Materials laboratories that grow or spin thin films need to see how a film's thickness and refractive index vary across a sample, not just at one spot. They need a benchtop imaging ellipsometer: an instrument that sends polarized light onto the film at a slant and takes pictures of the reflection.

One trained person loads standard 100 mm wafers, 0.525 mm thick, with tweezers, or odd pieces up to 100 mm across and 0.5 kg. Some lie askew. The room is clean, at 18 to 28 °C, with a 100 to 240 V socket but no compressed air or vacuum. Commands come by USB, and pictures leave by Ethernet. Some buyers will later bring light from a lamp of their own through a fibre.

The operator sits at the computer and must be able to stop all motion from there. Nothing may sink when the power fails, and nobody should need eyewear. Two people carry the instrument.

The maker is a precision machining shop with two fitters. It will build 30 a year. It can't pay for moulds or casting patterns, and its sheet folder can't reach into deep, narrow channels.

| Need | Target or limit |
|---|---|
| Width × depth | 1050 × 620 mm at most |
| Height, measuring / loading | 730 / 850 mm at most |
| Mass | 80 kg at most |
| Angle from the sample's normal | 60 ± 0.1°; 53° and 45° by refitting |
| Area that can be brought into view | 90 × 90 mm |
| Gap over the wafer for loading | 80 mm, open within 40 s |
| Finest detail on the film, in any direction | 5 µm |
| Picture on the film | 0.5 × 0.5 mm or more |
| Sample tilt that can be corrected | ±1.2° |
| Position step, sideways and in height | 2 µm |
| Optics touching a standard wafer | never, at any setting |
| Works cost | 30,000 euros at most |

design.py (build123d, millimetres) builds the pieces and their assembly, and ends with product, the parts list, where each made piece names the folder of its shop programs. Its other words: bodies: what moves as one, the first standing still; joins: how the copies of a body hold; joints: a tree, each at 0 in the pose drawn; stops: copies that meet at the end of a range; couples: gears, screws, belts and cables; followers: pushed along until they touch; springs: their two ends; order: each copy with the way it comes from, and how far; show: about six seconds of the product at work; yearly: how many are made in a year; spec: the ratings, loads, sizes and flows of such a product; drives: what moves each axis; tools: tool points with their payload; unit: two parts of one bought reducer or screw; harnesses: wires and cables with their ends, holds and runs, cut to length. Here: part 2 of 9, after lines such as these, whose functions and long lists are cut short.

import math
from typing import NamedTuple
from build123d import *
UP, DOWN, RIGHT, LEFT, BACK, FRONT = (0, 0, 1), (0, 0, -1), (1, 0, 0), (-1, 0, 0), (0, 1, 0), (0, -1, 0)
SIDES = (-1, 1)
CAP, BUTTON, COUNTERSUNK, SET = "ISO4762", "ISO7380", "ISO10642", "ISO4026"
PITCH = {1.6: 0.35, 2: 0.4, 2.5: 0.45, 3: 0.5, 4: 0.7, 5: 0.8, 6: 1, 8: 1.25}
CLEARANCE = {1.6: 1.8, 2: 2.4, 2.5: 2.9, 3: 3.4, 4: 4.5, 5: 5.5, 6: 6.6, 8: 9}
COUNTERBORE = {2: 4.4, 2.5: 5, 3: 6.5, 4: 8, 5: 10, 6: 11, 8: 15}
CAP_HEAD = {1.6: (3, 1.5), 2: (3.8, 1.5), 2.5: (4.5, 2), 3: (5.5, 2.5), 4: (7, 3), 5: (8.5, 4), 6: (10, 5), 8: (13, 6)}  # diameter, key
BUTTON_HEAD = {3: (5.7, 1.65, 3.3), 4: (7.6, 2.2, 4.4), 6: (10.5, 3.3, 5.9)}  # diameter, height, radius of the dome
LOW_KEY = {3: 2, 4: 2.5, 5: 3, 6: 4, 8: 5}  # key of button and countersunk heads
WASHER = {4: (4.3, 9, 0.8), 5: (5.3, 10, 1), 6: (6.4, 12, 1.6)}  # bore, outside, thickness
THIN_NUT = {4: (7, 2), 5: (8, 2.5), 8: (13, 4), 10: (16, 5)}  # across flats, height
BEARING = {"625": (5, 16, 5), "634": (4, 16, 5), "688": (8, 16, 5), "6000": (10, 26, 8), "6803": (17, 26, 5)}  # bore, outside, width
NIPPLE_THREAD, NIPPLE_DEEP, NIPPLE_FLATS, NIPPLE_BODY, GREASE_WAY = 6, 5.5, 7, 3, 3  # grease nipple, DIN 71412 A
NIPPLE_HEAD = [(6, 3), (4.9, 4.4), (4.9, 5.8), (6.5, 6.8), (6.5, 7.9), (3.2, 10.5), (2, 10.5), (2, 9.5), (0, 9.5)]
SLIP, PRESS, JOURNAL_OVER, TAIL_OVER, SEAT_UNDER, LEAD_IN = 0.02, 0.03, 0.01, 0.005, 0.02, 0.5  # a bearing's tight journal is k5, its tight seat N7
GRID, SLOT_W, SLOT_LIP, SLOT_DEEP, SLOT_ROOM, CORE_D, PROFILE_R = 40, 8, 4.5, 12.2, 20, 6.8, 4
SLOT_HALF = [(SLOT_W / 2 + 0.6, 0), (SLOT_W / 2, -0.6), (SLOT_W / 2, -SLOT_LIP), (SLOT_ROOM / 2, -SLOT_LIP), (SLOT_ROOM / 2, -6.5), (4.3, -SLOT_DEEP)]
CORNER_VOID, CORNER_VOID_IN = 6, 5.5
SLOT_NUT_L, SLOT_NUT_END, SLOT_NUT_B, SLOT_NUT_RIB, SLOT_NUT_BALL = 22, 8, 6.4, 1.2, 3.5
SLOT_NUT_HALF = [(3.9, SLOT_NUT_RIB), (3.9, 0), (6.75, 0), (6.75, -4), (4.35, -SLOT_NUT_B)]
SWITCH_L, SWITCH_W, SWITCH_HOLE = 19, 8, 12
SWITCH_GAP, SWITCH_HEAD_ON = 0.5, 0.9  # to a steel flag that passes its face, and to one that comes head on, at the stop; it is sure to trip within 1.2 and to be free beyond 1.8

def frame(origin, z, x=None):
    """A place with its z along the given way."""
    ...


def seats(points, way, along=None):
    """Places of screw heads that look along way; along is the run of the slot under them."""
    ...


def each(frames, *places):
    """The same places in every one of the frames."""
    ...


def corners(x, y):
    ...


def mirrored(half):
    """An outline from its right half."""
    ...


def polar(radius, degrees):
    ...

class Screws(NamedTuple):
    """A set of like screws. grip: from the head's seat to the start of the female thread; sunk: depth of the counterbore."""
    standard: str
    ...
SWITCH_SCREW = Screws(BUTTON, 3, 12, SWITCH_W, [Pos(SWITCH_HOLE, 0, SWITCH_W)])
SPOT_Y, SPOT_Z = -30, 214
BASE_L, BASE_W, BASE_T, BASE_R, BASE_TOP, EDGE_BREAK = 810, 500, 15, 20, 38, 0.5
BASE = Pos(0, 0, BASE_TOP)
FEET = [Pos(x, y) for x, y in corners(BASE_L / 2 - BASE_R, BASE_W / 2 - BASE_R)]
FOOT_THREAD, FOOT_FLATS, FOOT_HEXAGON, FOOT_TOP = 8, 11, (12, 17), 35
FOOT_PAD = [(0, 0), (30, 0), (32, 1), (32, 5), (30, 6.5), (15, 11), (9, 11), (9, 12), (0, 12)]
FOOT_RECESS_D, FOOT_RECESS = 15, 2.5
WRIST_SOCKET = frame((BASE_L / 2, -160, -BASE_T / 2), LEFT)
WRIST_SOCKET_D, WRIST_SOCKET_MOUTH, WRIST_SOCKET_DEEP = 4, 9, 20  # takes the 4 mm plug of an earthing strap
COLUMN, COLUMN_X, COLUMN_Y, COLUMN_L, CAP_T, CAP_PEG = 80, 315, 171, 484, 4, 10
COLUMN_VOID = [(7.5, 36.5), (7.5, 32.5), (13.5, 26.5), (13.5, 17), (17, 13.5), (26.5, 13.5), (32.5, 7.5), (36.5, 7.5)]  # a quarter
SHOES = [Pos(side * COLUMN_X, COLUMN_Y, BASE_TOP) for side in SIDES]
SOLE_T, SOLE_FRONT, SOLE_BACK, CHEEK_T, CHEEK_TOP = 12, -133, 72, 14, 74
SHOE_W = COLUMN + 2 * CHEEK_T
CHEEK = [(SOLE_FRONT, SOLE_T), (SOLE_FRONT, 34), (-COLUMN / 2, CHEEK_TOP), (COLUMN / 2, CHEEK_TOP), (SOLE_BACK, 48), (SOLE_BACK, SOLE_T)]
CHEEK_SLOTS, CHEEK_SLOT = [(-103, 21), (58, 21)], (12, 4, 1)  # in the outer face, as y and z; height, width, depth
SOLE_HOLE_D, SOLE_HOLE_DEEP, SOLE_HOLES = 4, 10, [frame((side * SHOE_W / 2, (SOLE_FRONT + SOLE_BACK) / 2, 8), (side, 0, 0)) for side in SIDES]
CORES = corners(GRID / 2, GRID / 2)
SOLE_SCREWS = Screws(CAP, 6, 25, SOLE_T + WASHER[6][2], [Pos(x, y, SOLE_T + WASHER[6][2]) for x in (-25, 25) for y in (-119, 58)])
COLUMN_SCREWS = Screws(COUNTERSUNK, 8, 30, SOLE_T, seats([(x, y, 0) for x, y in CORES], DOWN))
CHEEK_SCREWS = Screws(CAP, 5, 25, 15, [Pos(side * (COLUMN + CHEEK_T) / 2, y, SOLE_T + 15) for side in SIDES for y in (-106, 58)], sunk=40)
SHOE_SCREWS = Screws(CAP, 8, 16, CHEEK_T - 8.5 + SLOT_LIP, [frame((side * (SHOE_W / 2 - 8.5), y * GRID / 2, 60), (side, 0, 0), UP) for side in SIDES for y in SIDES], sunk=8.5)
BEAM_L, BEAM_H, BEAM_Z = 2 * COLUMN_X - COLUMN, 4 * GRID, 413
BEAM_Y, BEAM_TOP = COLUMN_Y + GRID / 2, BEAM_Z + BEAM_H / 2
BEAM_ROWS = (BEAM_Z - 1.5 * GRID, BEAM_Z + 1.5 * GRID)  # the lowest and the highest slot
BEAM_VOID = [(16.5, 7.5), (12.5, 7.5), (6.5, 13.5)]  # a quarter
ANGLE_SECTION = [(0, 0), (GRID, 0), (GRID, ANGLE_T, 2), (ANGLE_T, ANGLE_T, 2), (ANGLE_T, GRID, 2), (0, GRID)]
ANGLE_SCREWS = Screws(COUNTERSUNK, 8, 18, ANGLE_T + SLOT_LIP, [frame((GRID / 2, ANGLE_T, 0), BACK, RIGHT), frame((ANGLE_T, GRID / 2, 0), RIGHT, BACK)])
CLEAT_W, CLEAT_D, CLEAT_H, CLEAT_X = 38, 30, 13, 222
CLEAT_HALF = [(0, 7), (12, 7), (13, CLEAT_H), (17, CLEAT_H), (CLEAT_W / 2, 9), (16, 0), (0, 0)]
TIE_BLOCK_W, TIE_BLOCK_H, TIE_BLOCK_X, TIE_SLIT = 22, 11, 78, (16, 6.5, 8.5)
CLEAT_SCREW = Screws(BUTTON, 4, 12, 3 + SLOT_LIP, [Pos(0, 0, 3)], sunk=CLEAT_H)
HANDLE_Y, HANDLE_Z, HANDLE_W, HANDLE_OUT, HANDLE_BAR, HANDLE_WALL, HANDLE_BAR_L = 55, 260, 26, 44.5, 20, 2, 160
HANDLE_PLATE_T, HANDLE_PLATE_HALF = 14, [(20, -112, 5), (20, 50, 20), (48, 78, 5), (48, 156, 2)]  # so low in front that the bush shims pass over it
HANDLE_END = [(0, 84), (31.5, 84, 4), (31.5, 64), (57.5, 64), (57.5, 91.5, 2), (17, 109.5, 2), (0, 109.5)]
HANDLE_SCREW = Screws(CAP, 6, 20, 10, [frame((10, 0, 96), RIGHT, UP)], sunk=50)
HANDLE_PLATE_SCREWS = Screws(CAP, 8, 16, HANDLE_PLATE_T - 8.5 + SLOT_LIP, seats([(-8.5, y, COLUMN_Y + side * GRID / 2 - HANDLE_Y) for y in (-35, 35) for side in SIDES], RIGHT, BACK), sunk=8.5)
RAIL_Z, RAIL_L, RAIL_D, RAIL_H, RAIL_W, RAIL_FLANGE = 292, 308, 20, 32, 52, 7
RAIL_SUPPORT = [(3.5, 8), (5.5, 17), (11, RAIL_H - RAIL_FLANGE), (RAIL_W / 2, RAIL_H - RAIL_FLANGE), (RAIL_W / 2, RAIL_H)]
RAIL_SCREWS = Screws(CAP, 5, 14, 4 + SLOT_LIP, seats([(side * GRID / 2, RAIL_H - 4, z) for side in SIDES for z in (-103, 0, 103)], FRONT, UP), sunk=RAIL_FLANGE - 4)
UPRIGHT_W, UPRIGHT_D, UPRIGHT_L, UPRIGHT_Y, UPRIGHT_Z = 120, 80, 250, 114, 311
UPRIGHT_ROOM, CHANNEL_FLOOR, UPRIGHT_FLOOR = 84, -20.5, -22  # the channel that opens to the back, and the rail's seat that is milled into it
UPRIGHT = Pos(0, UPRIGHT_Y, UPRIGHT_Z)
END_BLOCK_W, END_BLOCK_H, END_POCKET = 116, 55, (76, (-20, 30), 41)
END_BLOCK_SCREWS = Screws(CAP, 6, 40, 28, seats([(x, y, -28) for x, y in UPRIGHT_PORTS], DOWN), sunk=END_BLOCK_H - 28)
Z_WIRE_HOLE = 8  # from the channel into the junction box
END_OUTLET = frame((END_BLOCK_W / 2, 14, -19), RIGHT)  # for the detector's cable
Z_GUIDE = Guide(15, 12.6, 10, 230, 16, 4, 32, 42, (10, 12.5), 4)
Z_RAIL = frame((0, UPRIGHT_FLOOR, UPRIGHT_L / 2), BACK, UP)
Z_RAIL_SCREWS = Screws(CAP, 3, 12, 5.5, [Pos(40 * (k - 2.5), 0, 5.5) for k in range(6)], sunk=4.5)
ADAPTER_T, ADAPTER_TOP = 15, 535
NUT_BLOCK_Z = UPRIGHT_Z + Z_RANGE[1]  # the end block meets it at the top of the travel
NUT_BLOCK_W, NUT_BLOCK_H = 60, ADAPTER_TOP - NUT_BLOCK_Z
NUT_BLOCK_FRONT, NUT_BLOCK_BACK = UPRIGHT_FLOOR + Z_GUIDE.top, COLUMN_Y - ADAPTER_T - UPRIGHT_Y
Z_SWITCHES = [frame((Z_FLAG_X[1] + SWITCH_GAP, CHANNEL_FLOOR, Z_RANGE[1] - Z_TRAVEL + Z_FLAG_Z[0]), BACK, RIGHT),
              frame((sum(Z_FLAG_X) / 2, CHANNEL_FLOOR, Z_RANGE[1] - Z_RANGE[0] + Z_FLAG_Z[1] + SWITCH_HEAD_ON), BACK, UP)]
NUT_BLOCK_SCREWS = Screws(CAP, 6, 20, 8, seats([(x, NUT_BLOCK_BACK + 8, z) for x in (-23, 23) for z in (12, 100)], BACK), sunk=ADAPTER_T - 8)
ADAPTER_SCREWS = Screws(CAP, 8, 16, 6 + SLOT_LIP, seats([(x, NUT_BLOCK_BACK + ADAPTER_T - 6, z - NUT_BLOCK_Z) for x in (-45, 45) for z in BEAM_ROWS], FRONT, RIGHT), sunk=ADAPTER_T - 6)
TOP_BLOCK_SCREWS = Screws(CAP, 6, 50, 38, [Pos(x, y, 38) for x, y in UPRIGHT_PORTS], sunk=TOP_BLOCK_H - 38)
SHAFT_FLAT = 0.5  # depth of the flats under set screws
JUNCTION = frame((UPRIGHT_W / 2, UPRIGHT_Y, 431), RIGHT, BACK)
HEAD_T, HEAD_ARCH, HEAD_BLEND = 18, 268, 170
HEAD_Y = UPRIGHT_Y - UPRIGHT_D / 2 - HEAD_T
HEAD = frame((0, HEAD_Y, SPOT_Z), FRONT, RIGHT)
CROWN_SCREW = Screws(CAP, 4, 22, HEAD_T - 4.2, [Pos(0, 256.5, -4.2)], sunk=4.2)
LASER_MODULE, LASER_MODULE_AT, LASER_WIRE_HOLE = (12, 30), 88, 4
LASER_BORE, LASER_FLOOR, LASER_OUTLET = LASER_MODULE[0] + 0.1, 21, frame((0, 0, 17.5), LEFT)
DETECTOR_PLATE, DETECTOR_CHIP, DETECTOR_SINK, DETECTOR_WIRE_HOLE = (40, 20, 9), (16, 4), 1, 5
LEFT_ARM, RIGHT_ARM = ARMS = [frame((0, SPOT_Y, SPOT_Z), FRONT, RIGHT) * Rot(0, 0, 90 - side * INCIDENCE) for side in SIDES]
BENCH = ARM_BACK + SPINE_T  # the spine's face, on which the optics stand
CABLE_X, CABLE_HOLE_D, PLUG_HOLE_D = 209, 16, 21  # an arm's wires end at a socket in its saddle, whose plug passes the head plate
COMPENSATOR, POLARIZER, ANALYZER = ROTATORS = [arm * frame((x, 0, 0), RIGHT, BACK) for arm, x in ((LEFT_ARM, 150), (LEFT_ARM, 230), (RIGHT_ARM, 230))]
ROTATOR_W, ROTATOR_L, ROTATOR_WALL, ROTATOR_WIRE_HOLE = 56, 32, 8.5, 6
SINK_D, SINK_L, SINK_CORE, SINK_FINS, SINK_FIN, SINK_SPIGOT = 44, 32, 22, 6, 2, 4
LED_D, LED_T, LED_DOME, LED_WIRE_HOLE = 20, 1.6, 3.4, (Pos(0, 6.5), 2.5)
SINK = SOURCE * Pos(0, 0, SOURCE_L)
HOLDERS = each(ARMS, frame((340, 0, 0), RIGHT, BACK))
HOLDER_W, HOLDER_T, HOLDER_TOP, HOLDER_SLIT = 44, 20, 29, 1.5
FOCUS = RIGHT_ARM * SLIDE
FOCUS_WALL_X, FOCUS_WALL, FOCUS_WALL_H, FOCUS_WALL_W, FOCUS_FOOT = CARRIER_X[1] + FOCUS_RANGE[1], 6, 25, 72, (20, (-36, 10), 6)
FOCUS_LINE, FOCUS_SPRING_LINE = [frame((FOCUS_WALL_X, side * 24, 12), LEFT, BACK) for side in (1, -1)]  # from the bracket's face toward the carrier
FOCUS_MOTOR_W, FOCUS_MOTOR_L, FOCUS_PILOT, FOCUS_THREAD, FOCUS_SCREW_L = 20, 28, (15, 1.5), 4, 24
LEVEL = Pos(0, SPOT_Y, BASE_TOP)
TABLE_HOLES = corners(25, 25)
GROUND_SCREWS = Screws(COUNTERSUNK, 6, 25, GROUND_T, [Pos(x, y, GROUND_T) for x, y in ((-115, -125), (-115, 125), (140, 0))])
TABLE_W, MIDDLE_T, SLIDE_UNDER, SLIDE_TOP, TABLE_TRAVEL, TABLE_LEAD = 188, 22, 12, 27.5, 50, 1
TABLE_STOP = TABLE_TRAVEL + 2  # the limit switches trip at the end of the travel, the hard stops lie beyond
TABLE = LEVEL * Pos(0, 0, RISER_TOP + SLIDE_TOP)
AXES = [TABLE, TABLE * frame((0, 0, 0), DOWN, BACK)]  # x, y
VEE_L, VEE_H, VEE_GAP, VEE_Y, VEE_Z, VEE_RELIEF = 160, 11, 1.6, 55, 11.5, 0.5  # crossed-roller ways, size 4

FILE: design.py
VEE_SCREWS = Screws(CAP, 4, 14, 6.9, [Pos(x, 6.5, 6.9 - VEE_H / 2) for x in (-60, -20, 20, 60)], sunk=VEE_H - 6.9)
PRELOAD_SCREWS = Screws(SET, 3, 8, 0, seats([(seat.position.X, VEE_Y + VEE_H + 8, 15) for seat in VEE_SCREWS.seats], BACK))

# drive cassette on the middle plate's side
CASSETTE_L, CASSETTE_OUT, CASSETTE_Z, CASSETTE_FLOOR, CASSETTE_WALL, HOOD_T = 178, -148, (-1, 24), 3, 6, 1
SPINDLE = frame((0, -119, 12.5), RIGHT, BACK)  # z runs along the lead screw toward the motor
DRIVER_L, DRIVER_T, DRIVER_TOP, DRIVER_BOSS_L, DRIVER_BOSS = 48, 5, 23.5, 28, 16
CASSETTE_ROOM = DRIVER_L + 2 * TABLE_STOP  # its end walls are the stops
CASSETTE_SCREWS = Screws(CAP, 4, 14, CASSETTE_WALL, seats([(x, -TABLE_W / 2 - CASSETTE_WALL, 7) for x in (-60, 0, 60)], FRONT))
DRIVER_SCREWS = Screws(BUTTON, 4, 12, DRIVER_T, seats([(side * 20, -TABLE_W / 2 - DRIVER_T, 19.5) for side in SIDES], FRONT))
HOOD_SCREWS = Screws(BUTTON, 4, 8, HOOD_T, seats([(side * 85, CASSETTE_OUT - HOOD_T, 12.5) for side in SIDES], FRONT))
HOOD_TOP_SCREWS = Screws(CAP, 2, 5, HOOD_T, [Pos(seat.position.X, -129, CASSETTE_Z[1] + HOOD_T) for seat in HOOD_SCREWS.seats])
TABLE_FLAG, TABLE_FLAG_T = frame((0, SPINDLE.position.Y - DRIVER_BOSS / 2, 0), FRONT, RIGHT), 1  # a steel plate on the driver, for the switches to sense
TABLE_FLAG_SCREWS = Screws(BUTTON, 3, 6, TABLE_FLAG_T, [Pos(side * 5, DRIVER_TOP - 3, TABLE_FLAG_T) for side in SIDES])
TABLE_SWITCHES = [frame((side * (TABLE_TRAVEL + DRIVER_BOSS_L / 2), TABLE_FLAG.position.Y - TABLE_FLAG_T - SWITCH_GAP, CASSETTE_FLOOR), UP, FRONT) for side in SIDES]
CASSETTE_WIRE_WAY, CASSETTE_WIRE_SLOT = SPINDLE * Pos(-24.5, -6.5), 5
TABLE_THREAD, TABLE_COLLAR, TABLE_LOCK_END, TABLE_STUB, TABLE_SCREW_END = 6, (8, 3), 94, 4, 105
TABLE_SHIM = (5.1, 8, 0.2)  # between the inner rings; it is picked to suit the two bearings' widths, so that the cap nips the outer rings by 0.02 and leaves no play
TABLE_SEAT = CASSETTE_L / 2 - 11
TABLE_PAIR = (TABLE_SEAT, TABLE_SEAT + 2 * BEARING["625"][2] + TABLE_SHIM[2])  # the two fixed bearings, from and to
TABLE_SHOULDER = TABLE_PAIR[0] - TABLE_COLLAR[1]
TABLE_THREADED, TABLE_ROOT = (-CASSETTE_L / 2 + 2, TABLE_SHOULDER - 5), 4.7
TABLE_LOCK_RELIEF = (TABLE_STUB - 0.1, TABLE_PAIR[1] - 1.5, TABLE_PAIR[1])
# two nuts in the driver: one is pressed in, and a spring pushes the other onto the opposite flank with 15 N; a cross pin on its flat keeps it from turning
TABLE_NUT_D, TABLE_NUT_L, TABLE_NUT_FLANGE, BACKLASH_FLAT = 12, 12, (14, 1.5), 4.5
BACKLASH_SPRING, BACKLASH_FREE, BACKLASH_COILS = (10, 1, 10), 14.5, 4  # outside, wire, fitted length
TABLE_NUT = SPINDLE * Pos(0, 0, DRIVER_BOSS_L / 2)
BACKLASH_NUT = TABLE_NUT * Pos(0, 0, -TABLE_NUT_L - BACKLASH_SPRING[2])
KEY_PIN_D, KEY_PIN_L = 2.5, 16
KEY_PIN = BACKLASH_NUT * frame((-DRIVER_BOSS / 2, BACKLASH_FLAT + SLIP + KEY_PIN_D / 2, -2.5), RIGHT)
BEARING_CAP_D, BEARING_CAP_T, BEARING_NIP = 26, 1.5, 0.02  # it clamps the outer rings and centres the motor mount
CASSETTE_THROAT, CASSETTE_FORK, DRIVER_R = 13, 8, 2.5
FLANGE_W, FLANGE_H, FLANGE_T, TAIL_WINDOW = 44, 25, 6, 15
TAIL_FLOAT = 0.25  # the tail bearing is free by this much to the cassette and to the floor of its seat
TAIL_SEAT_DEEP = BEARING["634"][2] + 2 * TAIL_FLOAT
TAIL_PLATE, MOTOR_MOUNT = [SPINDLE * frame((0, 0, side * CASSETTE_L / 2), (0, 0, side), RIGHT) for side in SIDES]
TABLE_BEARINGS = [SPINDLE * Pos(0, 0, TABLE_PAIR[0]), SPINDLE * Pos(0, 0, TABLE_PAIR[1] - BEARING["625"][2])]
FLANGE_SCREWS = Screws(BUTTON, 3, 12, FLANGE_T, [Pos(x, y, FLANGE_T) for x, y in corners(18, 8.5)])
TABLE_MOTOR_D, TABLE_MOTOR_L, TABLE_SHAFT_L, MOUNT_L, MOUNT_BORE, MOUNT_FLOOR, MOUNT_NECK_END, MOUNT_COLLAR = 29, 92, 19, 37, 24, 4, 35, (36, 10)
TABLE_MOTOR = MOTOR_MOUNT * frame((0, 0, MOUNT_L), DOWN, RIGHT)
TABLE_MOTOR_SCREWS = Screws(CAP, 2.5, 8, MOUNT_FLOOR, [Pos(*polar(9.5, 45 + 90 * k), MOUNT_FLOOR) for k in range(4)])
COUPLING, COUPLING_D, COUPLING_L, KEY_HOLE = SPINDLE * Pos(0, 0, TABLE_SCREW_END + 1), 16, 20, 5
COUPLING_BORES = (TABLE_STUB, 5)  # lead screw, motor
COUPLING_SCREWS = Screws(SET, 3, 5, 0, seats([(d / 2 - SHAFT_FLAT + 5, 0, side * 6) for side, d in zip(SIDES, COUPLING_BORES)], RIGHT), sunk=1.5)
TABLE_FLAT = (TABLE_SCREW_END + 1 - COUPLING_L / 2, TABLE_SCREW_END)

# ---- Tilt unit and chuck; the origin is on the cross table's top
TILT, TILT_RANGE = TABLE * Pos(0, 0, SLIDE_TOP), 1.5
TILT_W, TILT_SOLE_L, TILT_SOLE_T, TILT_BODY_L, TILT_TOP, TILT_LID_T = 108, 188, 7.5, 152, 34, 1.5
TILT_ROOM, TILT_ROOF, TILT_HATCH, TILT_WIRE_NOTCH = (96, 114), 4, (48, 18), (14, 7)
TILT_SOLE_SCREWS = Screws(COUNTERSUNK, 6, 20, TILT_SOLE_T, [Pos(x, y, TILT_SOLE_T) for x, y in TABLE_HOLES])
TILT_BODY_SCREWS = Screws(CAP, 4, 20, 13, [Pos(x, y, TILT_SOLE_T + 13) for x, y in corners(30.5, 63)], sunk=TILT_TOP)
TILT_LID_SCREWS = Screws(BUTTON, 4, 8, TILT_LID_T, seats([(side * 30.5, -TILT_BODY_L / 2, TILT_TOP - 4) for side in SIDES], FRONT))
TILT_LID_TAPPED = 8.5  # through into the counterbores of the housing's screws
PIVOT_BLOCK, PIVOT_H, PIVOT_GAP, PIVOT_D, PIVOT_L = (18, 6, 8), 5, 0.5, 3, 12
PIVOT_Z, PIVOT_BORE = TILT_TOP + PIVOT_H, PIVOT_D + 0.03
CARDAN_T, CARDAN_OUTSIDE, CARDAN_INSIDE = 6, (40, 50, 24), (24, 40, 14)  # half widths and corner
ROLL_PIVOTS = [frame((0, side * (CARDAN_OUTSIDE[1] + PIVOT_GAP + PIVOT_BLOCK[1] / 2), TILT_TOP), UP, (side, 0, 0)) for side in SIDES]
PITCH_PIVOTS = [frame((side * (CARDAN_OUTSIDE[0] + PIVOT_GAP + PIVOT_BLOCK[1] / 2), 0, PIVOT_Z + PIVOT_H), DOWN, (0, side, 0)) for side in SIDES]
PIVOTS = ROLL_PIVOTS + PITCH_PIVOTS  # each one's y points outward
PIVOT_PIN = frame((0, PIVOT_BLOCK[1] / 2, PIVOT_H), FRONT)
PIVOT_WASHER, PIVOT_WAVE_T = (3.2, 6, PIVOT_GAP), 0.1  # on each axis a wave washer presses the ring against a thrust washer, so that it has no end play
PIVOT_WASHERS = each(PIVOTS, PIVOT_PIN * Pos(0, 0, PIVOT_BLOCK[1]))
PIVOT_SCREWS = Screws(CAP, 2.5, 10, TILT_ROOF, seats([(side * 6, 0, -TILT_ROOF) for side in SIDES], DOWN), sunk=6)
PLATEN_W, PLATEN_L, PLATEN_TOP, PLATEN_SPIGOT = 97, 118, 54, (40, 2)
CAM_D, CAM_T, CAM_THROW, CAM_LEVER, CAM_AHEAD, CAM_SWING = 24, 6, 0.8, 30, 7.5, 80
CAM_Z = PIVOT_Z - CARDAN_T / 2 - CAM_D / 2
# a cam's frame: origin on the shaft in the cam's middle, z along the shaft, x down
CAMS = [frame((-CAM_LEVER, 20, CAM_Z), BACK, DOWN), frame((0, -CAM_LEVER, CAM_Z), LEFT, DOWN)]  # roll, pitch
TILT_MOTORS = each(CAMS, Pos(0, 0, -CAM_AHEAD))
TILT_GEARBOX, TILT_MOTOR_L, TILT_BOSS, TILT_SHAFT_D, TILT_SHAFT_L = (10, 12, 9), 32, (4, 0.8), 3, 10
CAM_SCREW = Screws(SET, 2.5, 8, 0, [frame((TILT_SHAFT_D / 2 - SHAFT_FLAT + 8, 0, 0), RIGHT)], sunk=4)
TILT_BRACKET_W, TILT_BRACKET_T, TILT_BRACKET_L, TILT_BRACKET_FOOT, TILT_BOSS_HOLE = 22, 2.5, 10, 4, 4.2
# a pin in each cam swings over its bracket's head and meets a shoulder at either end; the axis is homed on these, and is level midway
CAM_PIN_D, CAM_PIN_L, CAM_PIN_R, TILT_BRACKET_HEAD = 2.5, 10, 9, (13, 4)
CAM_PIN = Pos(-CAM_PIN_R, 0, CAM_T / 2 - CAM_PIN_L)
TILT_SHOULDER = CAM_PIN_D / 2 - CAM_PIN_R * math.cos(math.radians(CAM_SWING))
TILT_MOTOR_SCREWS = Screws(CAP, 1.6, 4, TILT_BRACKET_T, [Pos(0, side * 4.5, TILT_BRACKET_T) for side in SIDES])
TILT_BRACKET_SCREWS = Screws(CAP, 3, 10, TILT_BRACKET_FOOT, seats([(CAM_Z - TILT_SOLE_T - TILT_BRACKET_FOOT, side * 4, -5) for side in SIDES], LEFT))
CAM_PAD, CAM_PAD_D, CAM_PAD_STEM = Pos(0, -CAM_LEVER, PIVOT_Z + PIVOT_H), 12, 6
# two springs draw the platen to the housing: one at the corner keeps it on the cams with 5 N, one through the centre seats all four pivots with 21 N
TILT_SPRING, CENTRE_SPRING, TILT_SPRING_D, TILT_SPRING_WIRE, CENTRE_SPRING_WIRE = Pos(-36, -44), Pos(), 6, 0.6, 0.8
SPRING_PIN_D, SPRING_PIN_L, ANCHOR_PIN_L, SPRING_HOOK = 2.5, 24, 14, 270
SPRING_WELL, SPRING_WELL_TOP, SPRING_WAY_D = (14, 7), PLATEN_TOP - 2, 8  # the well is long enough for the open hook to pass its pin
SPRING_PIN = frame((-PLATEN_W / 2, TILT_SPRING.position.Y, 49), RIGHT)
# the other three hooks are drawn out through their holes, and take a pin that then lies in a recess: two under the housing's roof, one on top of the platen
ANCHOR_RECESS_D, ROOF_RECESS, PLATEN_RECESS = ANCHOR_PIN_L + 1, TILT_TOP - TILT_ROOF + 1.5, PLATEN_TOP - 1
TILT_SPRING_SPAN, CENTRE_SPRING_SPAN = [(ROOF_RECESS - SPRING_PIN_D, top) for top in (SPRING_PIN.position.Z + SPRING_PIN_D / 2, PLATEN_RECESS + SPRING_PIN_D)]  # inside the hooks
ANCHOR_PINS = [spring * frame((-ANCHOR_PIN_L / 2, 0, floor + side * SPRING_PIN_D / 2), RIGHT, UP)
               for spring, floor, side in ((TILT_SPRING, ROOF_RECESS, -1), (CENTRE_SPRING, ROOF_RECESS, -1), (CENTRE_SPRING, PLATEN_RECESS, 1))]
WAFER_D, WAFER_T, WAFER_FLAT = 100, 0.525, 32.5  # standard 100 mm wafer
CHUCK, CHUCK_BLOCK_W, CHUCK_BLOCK_H, CHUCK_BLOCK_R = TILT * Pos(0, 0, PLATEN_TOP), 69, 19, 2
CHUCK_BLOCK_SCREWS = Screws(CAP, 4, 20, 13, [Pos(x, y, 13) for x, y in corners(26, 26)], sunk=CHUCK_BLOCK_H - 13)
CHUCK_D, CHUCK_RIM, CHUCK_SEAT, CHUCK_STEM_END = 96, 1.2, 66, PLATEN_SPIGOT[1] + 0.5
CHUCK_GROOVES, CHUCK_GROOVE = 3, (2, 0.3)  # they let the air out from under the wafer
CHUCK_NOTCH = (16, 12, 4)  # at the front, for the tweezers' paddle: width, depth, corners
CHUCK_H = SPOT_Z - WAFER_T - CHUCK.position.Z
CHUCK_SCREW = Screws(SET, 3, 10, 0, [frame((0, -PLATEN_SPIGOT[0] / 2 - 10, 5.5), FRONT)], sunk=5)

# ---- Rear panel; the origin is on the middle of the beam's back, x to the left, y up, z to the rear
PANEL, PANEL_W, PANEL_SPAN, PANEL_T = frame((0, BEAM_Y + GRID / 2, BEAM_Z), BACK, LEFT), 392, (-165, 126), 3
PANEL_HOLE = (Pos(-151, 118), 4)

# electronics box on the panel, and all in it
BOX, BOX_W, BOX_H, BOX_D, BOX_T, BOX_RETURN = PANEL * Pos(0, 0, PANEL_T), 380, 220, 88, 1.5, 16
BOX_FLOOR = Pos(0, 0, BOX_T)
PANEL_SCREWS = Screws(BUTTON, 6, 16, BOX_T + PANEL_T + SLOT_LIP, [Pos(side * 150, z - BEAM_Z, BOX_T) for side in SIDES for z in (BEAM_ROWS[0], BEAM_ROWS[1] - GRID)])
BOX_LID_SCREWS = Screws(BUTTON, 3, 6, BOX_T, [Pos(x, y, BOX_D + BOX_T) for x, y in corners(BOX_W / 2 - 9.5, BOX_H / 2 - 30)])
BOX_NUTS = each(BOX_LID_SCREWS.seats, frame((0, 0, -2 * BOX_T), DOWN))
VENT, VENT_PITCH, VENTS, VENT_ROWS = (30, 3), 12, 16, 150
SUPPLY, SUPPLY_SIZE, SUPPLY_STEP, TERMINALS, TERMINAL_PITCH, TERMINAL_H = BOX_FLOOR * Pos(25, 56), (129, 97, 30), 17, 7, 9.5, 17
TERMINAL_PLACES = [Pos((SUPPLY_SIZE[0] - SUPPLY_STEP) / 2, 3 - SUPPLY_SIZE[1] / 2 + (k + 0.5) * TERMINAL_PITCH, TERMINAL_H) for k in range(TERMINALS)]  # +, +, -, -, earth, N, L
SUPPLY_SCREWS = Screws(COUNTERSUNK, 3, 8, BOX_T + PANEL_T, seats([(x, y, -BOX_T - PANEL_T) for x, y in corners(39, 16.5)], DOWN))
INLET = frame((BOX_W / 2, 52, BOX_D / 2), RIGHT, BACK)  # C14 inlet with fuse and two-pole switch
INLET_FLANGE, INLET_CUT, INLET_BEHIND, INLET_Y, INLET_WELL = (31, 51.5, 3), (27.5, 47.5), 24, -13.5, 16.5
INLET_MOUTH, INLET_PINS, INLET_TAB = [(12.3, -8.3), (12.3, 3.3), (7.3, 8.3)], [(-7, -2), (7, -2), (0, 2)], (0.8, 4.8, 8)
INLET_SCREWS = Screws(COUNTERSUNK, 3, 8, INLET_FLANGE[2], [Pos(side * 20, 0, INLET_FLANGE[2]) for side in SIDES])
INLET_NUTS = each(INLET_SCREWS.on(INLET).seats, frame((0, 0, -INLET_FLANGE[2] - BOX_T), DOWN))
ROCKER, ROCKER_TILT, ROCKER_WELL = Pos(0, 14, 2), 9, (19.2, 13, 9)
INLET_TABS = [(x, INLET_Y + y) for x, y in INLET_PINS] + [(x, ROCKER.position.Y + y) for x, y in corners(4, 3.5)]  # L behind the fuse, N, earth; the switch's two poles, in and out
STOP_BUTTON, STOP_BUTTON_THREAD, STOP_BUTTON_PITCH, STOP_BUTTON_NUT = frame((BOX_W / 2, -24, 55), RIGHT, BACK), 22, 1, (26, 3)
STOP_BEZEL, STOP_THREADED, STOP_BEHIND, STOP_STEM, STOP_STROKE, STOP_KNOB = (28, 7), 12, 24, 16, 4, (32, 10)
STOP_TABS = [(side * 5, 0) for side in SIDES]
# the operator's stop button stands apart on the desk, as the computer does; its lead ends at this socket, in series with the button for work at the rear
# the same desk box has the hold-to-run button for lowering the head: the stop button's output feeds it, and it answers on the socket's third pole
DESK_STOP, DESK_STOP_THREAD, DESK_STOP_PITCH, DESK_STOP_STEM, DESK_STOP_NUT = frame((BOX_W / 2, -62, 62), RIGHT, BACK), 16, 1.5, 10, (19, 3)
DESK_STOP_FLANGE, DESK_STOP_NOSE, DESK_STOP_MOUTH, DESK_STOP_INSERT = (19, 4), (15, 13), 12, 8  # M12, T-coded
EARTH, EARTH_THREAD, EARTH_STUD_L, LOCK_WASHER = Pos(135, 90), 4, 12, (4.3, 8, 0.9)
BOND_STUD, BASE_BOND = frame((BOX_T - BOX_W / 2, -75, 20), LEFT, BACK), frame((325, BASE_W / 2, -BASE_T / 2), BACK, UP)  # a lead between these earths the base plate and its wrist strap socket
# each ring terminal lies on a serrated washer, which bites through the oxide and locks it; the inlet's earth has a nut of its own
EARTH_GRIP = LOCK_WASHER[2] + WASHER[EARTH_THREAD][2]
EARTH_SEATS = [*[BOX * EARTH * BOX_FLOOR * Pos(0, 0, k * (EARTH_GRIP + THIN_NUT[EARTH_THREAD][1])) for k in range(2)], BOX * BOND_STUD * BOX_FLOOR, BASE * BASE_BOND]
EARTH_SCREW = Screws(BUTTON, EARTH_THREAD, 10, EARTH_GRIP, [BASE_BOND * Pos(0, 0, EARTH_GRIP)])
EARTH_WASHERS = each(EARTH_SEATS, Pos(0, 0, LOCK_WASHER[2]))
STANDOFF_H, BOARD_T, BOARD_R, BOARD_HOLE = 8, 1.6, 3, 3.2


class Blank(NamedTuple):
    """A bare circuit board in the box."""
    place: Location
    width: float
    height: float
    holes: list


CONTROL_BOARD = Blank(Pos(-126, 65, STANDOFF_H), 120, 70, corners(45, 30))
MOTOR_BOARD = Blank(Pos(0, -52, STANDOFF_H), 240, 90, [(x, 40 * side) for x in (-115, 0, 115) for side in SIDES])
USB_Y, USB_CUT = -10, (14, 13)  # round a USB-B socket
USB_PORT = frame((-BOX_W / 2, CONTROL_BOARD.place.position.Y + USB_Y, STANDOFF_H + BOARD_T + 5.5), LEFT, BACK)
BOARD_SCREWS = Screws(BUTTON, 3, 6, BOARD_T, [board.place * Pos(x, y, BOARD_T) for board in (CONTROL_BOARD, MOTOR_BOARD) for x, y in board.holes])
STANDOFFS = each(BOARD_SCREWS.seats, Pos(0, 0, -BOARD_T - STANDOFF_H))

# ---- What holds and guards the harnesses; each place has its x along the bundle
CLAMP_BORE, CLAMP_T, CLAMP_W, CLAMP_ARM = 10, 1.2, 10, 12
CLAMP_EYE = frame((0, CLAMP_ARM, CLAMP_BORE / 2 + CLAMP_T), RIGHT)
CLAMP_SCREW, SLOT_CLAMP_SCREW = [Screws(BUTTON, 4, length, 2 * CLAMP_T + lip, [Pos(0, 0, 2 * CLAMP_T)]) for length, lip in ((8, 0), (12, SLOT_LIP))]
CABLE_BRACKET, CABLE_BRACKET_L, CABLE_BRACKET_T = frame((45, TABLE_W / 2, -5), RIGHT, BACK), 30, 4  # an angle on the middle plate's back
CABLE_BRACKET_SECTION = [(0, 0), (40, 0), (40, CABLE_BRACKET_T), (CABLE_BRACKET_T, CABLE_BRACKET_T), (CABLE_BRACKET_T, 15), (0, 15)]
CABLE_BRACKET_SCREWS = Screws(BUTTON, 4, 10, CABLE_BRACKET_T, seats([(CABLE_BRACKET_T, 10, side * 9) for side in SIDES], RIGHT))
BRACKET_CLAMP = frame((33, CABLE_BRACKET_T, 5), BACK, RIGHT)
TABLE_CLAMP = TABLE * CABLE_BRACKET * BRACKET_CLAMP
HEAD_CLAMPS = [frame((side * 112, HEAD_Y + HEAD_T, 335), BACK, (0, 0, side)) for side in SIDES]
BASE_CLAMPS = [BASE * Pos(-65, 224), *[BASE * frame((x, 212, -BASE_T), DOWN, RIGHT) for x in (-55, 48, 151, 254)]]
PORT_X = 150  # where the head's cables pass under the beam into the box
BEAM_CLAMPS = [frame((side * (PORT_X - CLAMP_ARM), BEAM_Y, BEAM_Z - BEAM_H / 2), DOWN, (0, side, 0)) for side in SIDES]
COLUMN_CLAMPS = [frame((COLUMN_X - GRID / 2, COLUMN_Y + COLUMN / 2, z), BACK, UP) for z in (85, 200, 315)]
SNAP_HOLE, SNAP_D, SNAP_BORE, SNAP_L, SNAP_HEAD = 16, 15.8, 12.7, 8.7, (18.3, 1.6)  # snap bushing in the box's floor
SNAP_FINGER_W, SNAP_ROOT, SNAP_BARB = 4, 7, 0.4
SNAP_FINGER = [(6.7, SNAP_ROOT), (7.6, SNAP_ROOT), (SNAP_HOLE / 2 + SNAP_BARB, BOX_T), (7.4, BOX_T)]
FLOOR_PORTS = [Pos(-side * PORT_X, -86) for side in SIDES]
GLAND, GLAND_THREAD, GLAND_PITCH, GLAND_STEM = frame((-BOX_W / 2, -31, 48), LEFT, BACK), 20, 1.5, 9
GLAND_FLATS, GLAND_L, GLAND_BORE, GLAND_GRIP, GLAND_NUT, PANEL_PLAY = 24, 26, 14, 10, (26, 6), 0.3


class Bush(NamedTuple):
    """A nylon bush that lines a hole for wires, from its place along z; a flange lies below z = 0."""
    place: Location
    bore: float
    hole: float
    length: float
    flange: float = 0


LAMP_BUSH = Bush(LED_WIRE_HOLE[0] * frame((0, 0, SINK_L), DOWN), LED_WIRE_HOLE[1], 6, SINK_SPIGOT + SINK_L, 2)  # it holds the LED's leads off the heat sink
LASER_BUSH = Bush(LASER_OUTLET * Pos(0, 0, 6.5), LASER_WIRE_HOLE, 5, 8)
DETECTOR_BUSH = Bush(Pos(0, 0, -UPRIGHT_D / 2 - END_POCKET[1][0]), DETECTOR_WIRE_HOLE, 6, 27)
BASE_BUSH = Bush(Pos(), 13, 16, BASE_T, 1.5)
SOLE_PORT = Pos(0, 56)  # the stage harness runs under the base and rises through the right shoe
BASE_PORTS = [BASE * frame((-112, 218, 0), DOWN), SHOES[1] * SOLE_PORT * Pos(0, 0, -BASE_T)]

TIE_MOUNT_W, TIE_MOUNT_T, TIE_BRIDGE, TIE_TUNNEL = 12.5, 1.2, (6, 3.5), (3, 2.5)  # bridge and tunnel: width, height
ROTATOR_TIE = frame((ROTATOR_W / 2, -30, 12), RIGHT, UP)
TIE_MOUNTS = {  # the copy that each is stuck to, and its place
    **{f"{side} socket": (f"{side.capitalize()} spine-1", arm * frame((CABLE_X + x, y, BENCH), UP, BACK)) for side, arm, (x, y) in zip(("left", "right"), ARMS, ((8, -4), (0, 12)))},
    **{f"{name} side": (f"Rotator housing-{k + 1}", ROTATORS[k] * ROTATOR_TIE) for k, name in enumerate(("compensator", "polarizer", "analyzer"))},
    **{f"{name} holder": (f"Tube holder-{k + 1}", HOLDERS[k] * frame((HOLDER_W / 2, -30, HOLDER_T / 2), RIGHT, UP)) for k, name in enumerate(("source", "camera"))},
    "lamp": ("Left spine-1", SINK * frame((26, BENCH, -12), BACK, UP)),
    "focus top": ("Focus motor-1", FOCUS * frame((FOCUS_WALL_X + 14, FOCUS_LINE.position.Y, FOCUS_LINE.position.Z + FOCUS_MOTOR_W / 2), UP, RIGHT)),
    **{f"channel {n}": ("Upright-1", UPRIGHT * frame((UPRIGHT_ROOM / 2, 0, z), LEFT, UP)) for n, z in ((1, 90), (2, 190))},
    **{f"upright {n}": ("Upright-1", UPRIGHT * frame((side * UPRIGHT_W / 2, 0, z), (side, 0, 0), UP)) for n, side, z in ((1, -1, 143), (2, -1, 100), (3, 1, 28))},
    "end block": ("End block-1", UPRIGHT * frame((26, END_OUTLET.position.Y, END_POCKET[2] - END_BLOCK_H), DOWN, RIGHT)),
    **{f"{name} plate": ("Head plate-1", frame((side * 92, HEAD_Y + HEAD_T, 372), BACK, RIGHT)) for name, side in zip(("left", "right"), SIDES)},
    **{f"middle {n + 1}": ("Middle plate-1", TABLE * frame((TABLE_W / 2, y, -4), RIGHT, BACK)) for n, y in enumerate((-80, 0, 80))},
    "middle back": ("Middle plate-1", TABLE * frame((0, TABLE_W / 2, 2), BACK, RIGHT)),
    **{f"{name} floor": (f"Drive cassette-{k + 1}", AXES[k] * Pos(0, CASSETTE_OUT + 7, CASSETTE_FLOOR)) for k, name in enumerate("xy")},
    "tilt sole": ("Tilt sole-1", TILT * frame((0, TILT_SOLE_L / 2 - 8, TILT_SOLE_T), UP, BACK)),
    "box wall": ("Box tray-1", BOX * frame((BOX_T - BOX_W / 2, 0, 72), RIGHT, BACK)),
    **{f"bond {n}": ("Column-2", frame((BASE_BOND.position.X - 2, COLUMN_Y + COLUMN / 2, z), BACK, UP)) for n, z in ((1, 265), (2, 125))},
}
TIES = {name: place for name, (_, place) in TIE_MOUNTS.items()}


# ---- Features that the pieces share; each works on the part being built

def block(x, y, z, mode=Mode.ADD, r=0):
    """A box over three ranges (one number: that width about zero), its upright edges rounded by r."""
    (x0, x1), (y0, y1), (z0, z1) = [sorted(v) if isinstance(v, tuple) else (-v / 2, v / 2) for v in (x, y, z)]
    with BuildSketch(Plane(((x0 + x1) / 2, (y0 + y1) / 2, z0))) as plan:
        if r:
            RectangleRounded(x1 - x0, y1 - y0, r)
        else:
            Rectangle(x1 - x0, y1 - y0)
    extrude(plan.sketch, amount=z1 - z0, mode=mode)


def outline(points):
    """A face through (x, y) or (x, y, corner radius)."""
    flat = [point[:2] for point in points]
    clockwise = sum((b[0] - a[0]) * (b[1] + a[1]) for a, b in zip(flat, flat[1:] + flat[:1])) > 0
    with BuildSketch(mode=Mode.PRIVATE) as face:
        Polygon(*(flat[::-1] if clockwise else flat), align=None)
        for x, y, radius in [point for point in points if len(point) == 3]:
            fillet(face.vertices().sort_by_distance((x, y, 0))[0], radius)
    return face.sketch


def prism(points, start, end, plane=Plane.XY, mode=Mode.ADD):
    """An outline on a plane, extruded from start to end along its normal."""
    extrude(plane.offset(start) * outline(points), amount=end - start, dir=plane.z_dir, mode=mode)


def rod(d, start, end, at=(Pos(),), mode=Mode.ADD):
    """A cylinder from start to end along the z of each place."""
    with Locations(*each(at, Pos(0, 0, (start + end) / 2))):
        Cylinder(d / 2, abs(end - start), mode=mode)


def bore(d, start, end, at=(Pos(),)):
    rod(d, start, end, at, Mode.SUBTRACT)


def bearing_seat(d, mouth, floor, at=(Pos(),)):
    """A bored seat with a lead-in at its mouth."""
    bore(d, mouth, floor, at)
    with Locations(*each(at, frame((0, 0, mouth), UP if floor > mouth else DOWN))):
        Cone(d / 2 + LEAD_IN, d / 2, LEAD_IN, align=(Align.CENTER, Align.CENTER, Align.MIN), mode=Mode.SUBTRACT)


def turned(profile, mode=Mode.ADD, at=Pos()):
    """A profile of (diameter, z) revolved about the z of a place."""
    revolve(at * (Plane.XZ * outline([(d / 2, *rest) for d, *rest in profile])), Axis(at), mode=mode)


def threaded_length(d, root, start, end):
    """A length of outside thread, chamfered down to its root where the nut starts."""
    turned([(0, start), (root, start), (d, start + math.copysign((d - root) / 2, end - start)), (d, end), (0, end)])


def hexagon(flats, start, end, mode=Mode.ADD):
    prism([polar(flats / math.sqrt(3), 60 * k) for k in range(6)], start, end, mode=mode)


def channel(width, height, thickness, start, end, plane):
    """Sheet folded to a U with an inside radius of one thickness; its back lies on the plane's x, its legs rise along y."""
    w, t = width / 2, thickness
    prism([(-w, height), (-w, 0, 2 * t), (w, 0, 2 * t), (w, height), (w - t, height), (w - t, t, t), (t - w, t, t), (t - w, height)], start, end, plane)


def clear(*sets):
    """Clearance holes, with counterbore or countersink, for sets of screws."""
    for screws in sets:
        bore(CLEARANCE[screws.d], 0, -screws.grip, screws.seats)
        if screws.sunk:
            bore(COUNTERBORE[screws.d], 0, screws.sunk, screws.seats)
        if screws.standard == COUNTERSUNK:
            with Locations(*screws.seats):
                Cone(screws.d / 2, 1.12 * screws.d, 0.62 * screws.d, align=(Align.CENTER, Align.CENTER, Align.MAX), mode=Mode.SUBTRACT)


def thread_depth(screws):
    """From the head's seat to the end of a blind thread, a pitch and a half past the screw's tip."""
    return screws.length + math.ceil(3 * PITCH[screws.d]) / 2


def tap(*sets, through=0):
    """Tapped holes for sets of screws: blind, with the drill's run-out, or through a wall of that thickness."""
    for screws in sets:
        pitch = PITCH[screws.d]
        end = screws.grip + through if through else thread_depth(screws)
        bore(screws.d, -screws.grip, -end, screws.seats)
        if not through:
            bore(screws.d - pitch, -end, -end - 2 * pitch, screws.seats)


def tap_for_set_screws(screws, past=1):
    """Threads from the surface down past the tips of set screws that lie sunk below it."""
    bore(screws.d, screws.sunk, -screws.length - past, screws.seats)


# ---- Standard parts

def make_screw(standard, d, length):
    tip = 0.6 * PITCH[d]
    shank = [(d, tip - length), (d - 2 * tip, -length), (0, -length)]
    with BuildPart() as part:
        if standard == CAP:
            (head, key), top = CAP_HEAD[d], d
            turned([(0, top), (0.9 * head, top), (head, 0.9 * top), (head, 0), (d, 0), *shank])
        elif standard == BUTTON:
            (head, top, dome), key = BUTTON_HEAD[d], LOW_KEY[d]
            rod(head, 0, top)
            with Locations((0, 0, top - math.sqrt(dome ** 2 - (head / 4) ** 2))):
                Sphere(dome, mode=Mode.INTERSECT)
            turned([(0, 0), (d, 0), *shank])
        elif standard == COUNTERSUNK:
            top, key = 0, LOW_KEY[d]
            turned([(0, 0), (2.24 * d, 0), (d, -0.62 * d), *shank])
        else:
            top, key = 0, d / 2
            turned([(0, 0), (d, 0), *shank])
        hexagon(key, top - 0.45 * d, top, Mode.SUBTRACT)
    return part.part


def make_ring(inside, outside, height):
    with BuildPart() as ring:
        rod(outside, 0, height)
        bore(inside, 0, height)
    return ring.part


def make_washer(d):
    return make_ring(*WASHER[d])


def make_spring(outside, wire, length):
    return make_ring(outside - 2 * wire, outside, length)


def make_thin_nut(d):
    flats, height = THIN_NUT[d]
    with BuildPart() as nut:
        hexagon(flats, 0, height)
        turned([(d, 0), (0.95 * flats, 0), (1.2 * flats, height / 4), (1.2 * flats, 3 * height / 4), (0.95 * flats, height), (d, height)], Mode.INTERSECT)
    return nut.part

def make_slot_nut(d):
    with BuildPart() as nut:
        prism(mirrored(SLOT_NUT_HALF), -SLOT_NUT_END, SLOT_NUT_L - SLOT_NUT_END, Plane.YZ)
        with Locations((SLOT_NUT_L - SLOT_NUT_END - SLOT_NUT_BALL, 0, SLOT_LIP - SLOT_DEEP + SLOT_NUT_BALL / 2)):
            Sphere(SLOT_NUT_BALL / 2)  # the sprung ball bears on the slot's floor
        bore(d, SLOT_NUT_RIB, -SLOT_NUT_B)
    return nut.part


def make_inner_ring(number):
    inside, outside, width = BEARING[number]
    return make_ring(inside, inside + 0.32 * (outside - inside), width)


def make_outer_ring(number):
    """The outer ring with the balls and shields, which lie below its faces."""
    inside, outside, width = BEARING[number]
    gap, land, sink = inside + 0.32 * (outside - inside) + 0.06, outside - 0.32 * (outside - inside), 0.3
    with BuildPart() as ring:
        turned([(outside, 0), (outside, width), (land, width), (land, width - sink), (gap, width - sink), (gap, sink), (land, sink), (land, 0)])
    return ring.part


def make_limit_switch():
    with BuildPart() as switch:
        block((0, SWITCH_L), SWITCH_W, (0, SWITCH_W), r=0.5)
        clear(SWITCH_SCREW)
    return switch.part


def make_grease_nipple():
    with BuildPart() as nipple:
        turned([(0, -NIPPLE_DEEP), (NIPPLE_THREAD - 1.2, -NIPPLE_DEEP), (NIPPLE_THREAD, 0.6 - NIPPLE_DEEP), *NIPPLE_HEAD])
        prism([polar(NIPPLE_FLATS / math.sqrt(3), 30 + 60 * k) for k in range(6)], 0, NIPPLE_BODY)
        with Locations((0, 0, 9.6)):
            Sphere(0.9)  # the ball that closes it
        bore(2.5, -NIPPLE_DEEP, NIPPLE_BODY)
    return nipple.part


# ---- Base and gantry

def make_base_plate():
    with BuildPart() as plate:
        block(BASE_L, BASE_W, (-BASE_T, 0), r=BASE_R)
        chamfer(plate.edges().group_by(Axis.Z)[-1], EDGE_BREAK)
        bore(FOOT_THREAD, 0, -BASE_T, FEET)
        bore(FOOT_RECESS_D, 0, -FOOT_RECESS, FEET)
        bore(WRIST_SOCKET_D, 0, WRIST_SOCKET_DEEP, [WRIST_SOCKET])
        turned([(0, 0), (WRIST_SOCKET_MOUTH, 0), (0, WRIST_SOCKET_MOUTH / 2)], Mode.SUBTRACT, WRIST_SOCKET)
        tap(SOLE_SCREWS.on(*SHOES).within(BASE), GROUND_SCREWS.on(LEVEL).within(BASE), through=BASE_T)
        tap(CLAMP_SCREW.on(*BASE_CLAMPS).within(BASE), EARTH_SCREW)
        bore(BASE_BUSH.hole, 0, BASE_T, each([BASE.inverse()], *BASE_PORTS))
    return plate.part


def make_foot():
    with BuildPart() as foot:
        turned(FOOT_PAD)
        hexagon(FOOT_FLATS, *FOOT_HEXAGON)
        rod(FOOT_THREAD, FOOT_HEXAGON[1], FOOT_TOP)
    return foot.part


def make_shoe_sole():
    with BuildPart() as sole:
        block(SHOE_W, (SOLE_FRONT, SOLE_BACK), (0, SOLE_T))
        bearing_seat(BASE_BUSH.hole, SOLE_T, 0, [SOLE_PORT])
        bore(SOLE_HOLE_D, 0, -SOLE_HOLE_DEEP, SOLE_HOLES)
        clear(SOLE_SCREWS, COLUMN_SCREWS)
        tap(CHEEK_SCREWS, through=SOLE_T)
    return sole.part


def make_right_cheek():
    with BuildPart() as cheek:
        prism(CHEEK, COLUMN / 2, SHOE_W / 2, Plane.YZ)
        with BuildSketch(Plane.YZ.offset(SHOE_W / 2)):
            with Locations(*CHEEK_SLOTS):
                SlotOverall(*CHEEK_SLOT[:2], rotation=90)
        extrude(amount=-CHEEK_SLOT[2], mode=Mode.SUBTRACT)
        clear(CHEEK_SCREWS, SHOE_SCREWS)
    return cheek.part


def make_left_cheek():
    right = make_right_cheek()
    with BuildPart() as cheek:
        mirror(right, about=Plane.YZ)
    return cheek.part


def slotted_section(width, depth, across, along):
    """A profile's section with slots at x = across in its front and back, and at y = along in its sides."""
    slot = outline(mirrored(SLOT_HALF))
    with BuildSketch(mode=Mode.PRIVATE) as section:
        RectangleRounded(width, depth, PROFILE_R)
        with Locations(*[Pos(x, side * depth / 2) * Rot(0, 0, 90 - 90 * side) for x in across for side in SIDES],
                       *[Pos(side * width / 2, y) * Rot(0, 0, -90 * side) for y in along for side in SIDES]):
            add(slot, mode=Mode.SUBTRACT)
        with Locations(*corners(width / 2 - CORNER_VOID_IN, depth / 2 - CORNER_VOID_IN)):
            RectangleRounded(CORNER_VOID, CORNER_VOID, 1.5, mode=Mode.SUBTRACT)
        with Locations(*[(x, y) for x in across for y in along]):
            Circle(CORE_D / 2, mode=Mode.SUBTRACT)
    return section.sketch


def column_section():
    pair = (-GRID / 2, GRID / 2)
    with BuildSketch(mode=Mode.PRIVATE) as section:
        add(slotted_section(COLUMN, COLUMN, pair, pair))
        add(outline(mirrored(COLUMN_VOID + [(x, -y) for x, y in reversed(COLUMN_VOID)])), mode=Mode.SUBTRACT)
    return section.sketch


def make_column():
    with BuildPart() as column:
        extrude(column_section(), amount=COLUMN_L)
        tap(COLUMN_SCREWS.within(Pos(0, 0, SOLE_T)))
    return column.part


def make_column_cap():
    with BuildPart() as cap:
        block(COLUMN, COLUMN, (0, CAP_T), r=PROFILE_R)
        chamfer(cap.edges().group_by(Axis.Z)[-1], EDGE_BREAK)
        rod(CORE_D + 0.04, 0, -CAP_PEG, [Pos(x, y) for x, y in CORES])  # pegs, tight in the cores
    return cap.part


def beam_section():
    void = outline(mirrored([(x, -y) for x, y in reversed(BEAM_VOID)] + BEAM_VOID))
    with BuildSketch(mode=Mode.PRIVATE) as section:
        add(slotted_section(GRID, BEAM_H, (0,), [GRID * (k - 1.5) for k in range(4)]))
        with GridLocations(0, GRID, 1, 3):
            add(void, mode=Mode.SUBTRACT)
    return section.sketch


def make_beam():
    with BuildPart() as beam:
        extrude(beam_section(), amount=BEAM_L / 2, both=True)
    return beam.part


def make_angle_bracket():
    with BuildPart() as angle:
        prism(ANGLE_SECTION, -GRID / 2, GRID / 2)
        clear(ANGLE_SCREWS)
    return angle.part


def make_cable_cleat():
    with BuildPart() as cleat:
        prism(mirrored(CLEAT_HALF), -CLEAT_D / 2, CLEAT_D / 2, Plane.XZ)
        fillet(cleat.edges().filter_by(Axis.Y).group_by(Axis.Z)[-1], 1.5)
        clear(CLEAT_SCREW)
    return cleat.part


def make_tie_block():
    slit_w, *slit_z = TIE_SLIT
    with BuildPart() as tie:
        block(TIE_BLOCK_W, TIE_BLOCK_W, (0, TIE_BLOCK_H))
        fillet(tie.edges().filter_by(Axis.Y).group_by(Axis.Z)[-1], 2.5)
        block(slit_w, TIE_BLOCK_W, tuple(slit_z), Mode.SUBTRACT)
        clear(CLEAT_SCREW)
    return tie.part


def make_handle_end():
    with BuildPart() as end:
        prism(HANDLE_END, -HANDLE_W / 2, HANDLE_W / 2, Plane.XZ)
        chamfer([edge for face in end.faces().filter_by(Axis.Y) for edge in face.edges()], 1)
        bore(HANDLE_BAR, 0, HANDLE_BAR_L / 2, [Pos(HANDLE_OUT, 0)])
        clear(HANDLE_SCREW)
    return end.part


def make_handle_plate():
    """It fits either column."""
    with BuildPart() as plate:
        prism(mirrored(HANDLE_PLATE_HALF), -HANDLE_PLATE_T, 0, Plane.YZ)
        clear(HANDLE_PLATE_SCREWS)
        tap(HANDLE_SCREW.on(Pos(), Rot(180, 0, 0)), through=HANDLE_PLATE_T)
    return plate.part


def make_handle_bar():
    return make_ring(HANDLE_BAR - 2 * HANDLE_WALL, HANDLE_BAR, HANDLE_BAR_L)


def make_round_rail():
    with BuildPart() as rail:
        prism(mirrored(RAIL_SUPPORT), -RAIL_L / 2, RAIL_L / 2)
        rod(RAIL_D, -RAIL_L / 2, RAIL_L / 2)
        clear(RAIL_SCREWS)
    return rail.part


# ---- Height unit

def upright_section():
    slot = outline(mirrored(SLOT_HALF))
    with BuildSketch(mode=Mode.PRIVATE) as section:
        RectangleRounded(UPRIGHT_W, UPRIGHT_D, 2)
        with Locations((0, CHANNEL_FLOOR + UPRIGHT_D / 2)):
            RectangleRounded(UPRIGHT_ROOM, UPRIGHT_D, 3, mode=Mode.SUBTRACT)
        with Locations(*[Pos(side * GRID, -UPRIGHT_D / 2) * Rot(0, 0, 180) for side in SIDES],
                       *[Pos(side * UPRIGHT_W / 2, y * GRID / 2) * Rot(0, 0, -90 * side) for side in SIDES for y in SIDES]):
            add(slot, mode=Mode.SUBTRACT)
    return section.sketch


def make_upright():
    with BuildPart() as upright:
        extrude(upright_section(), amount=UPRIGHT_L)
        block(Z_GUIDE.width + 0.1, (UPRIGHT_FLOOR, 0), (0, UPRIGHT_L), Mode.SUBTRACT)
        bore(Z_WIRE_HOLE, 0, (UPRIGHT_ROOM - UPRIGHT_W) / 2, [UPRIGHT.inverse() * JUNCTION])
        tap(END_BLOCK_SCREWS, TOP_BLOCK_SCREWS.on(Pos(0, 0, UPRIGHT_L)), Z_RAIL_SCREWS.on(Z_RAIL), SWITCH_SCREW.on(*Z_SWITCHES), CROWN_SCREW.on(HEAD).within(UPRIGHT))
    return upright.part


def rail_section(guide, play=0):
    w, n, h = guide.width / 2 + play, guide.waist / 2 + play, guide.height
    return mirrored([(w, 0), (w, 0.45 * h), (n, 0.58 * h), (n, 0.68 * h), (w, 0.8 * h), (w, h + play)])


def make_profile_rail(guide, screws):
    with BuildPart() as rail:
        prism(rail_section(guide), -guide.length / 2, guide.length / 2, Plane.YZ)
        clear(screws)
    return rail.part


def make_carriage(guide):
    with BuildPart() as carriage:
        block(guide.car_l, guide.car_w, (guide.under, guide.top), r=1)
        prism(rail_section(guide, 0.02), -guide.car_l, guide.car_l, Plane.YZ, Mode.SUBTRACT)
        bore(3, guide.top, guide.top - guide.deep, [Pos(x, y) for x, y in corners(*guide.holes)])
    return carriage.part


def make_adapter_plate():
    with BuildPart() as plate:
        block(UPRIGHT_W, (NUT_BLOCK_BACK, NUT_BLOCK_BACK + ADAPTER_T), (BEAM_TOP - BEAM_H - NUT_BLOCK_Z, NUT_BLOCK_H))
        clear(NUT_BLOCK_SCREWS, ADAPTER_SCREWS)
    return plate.part
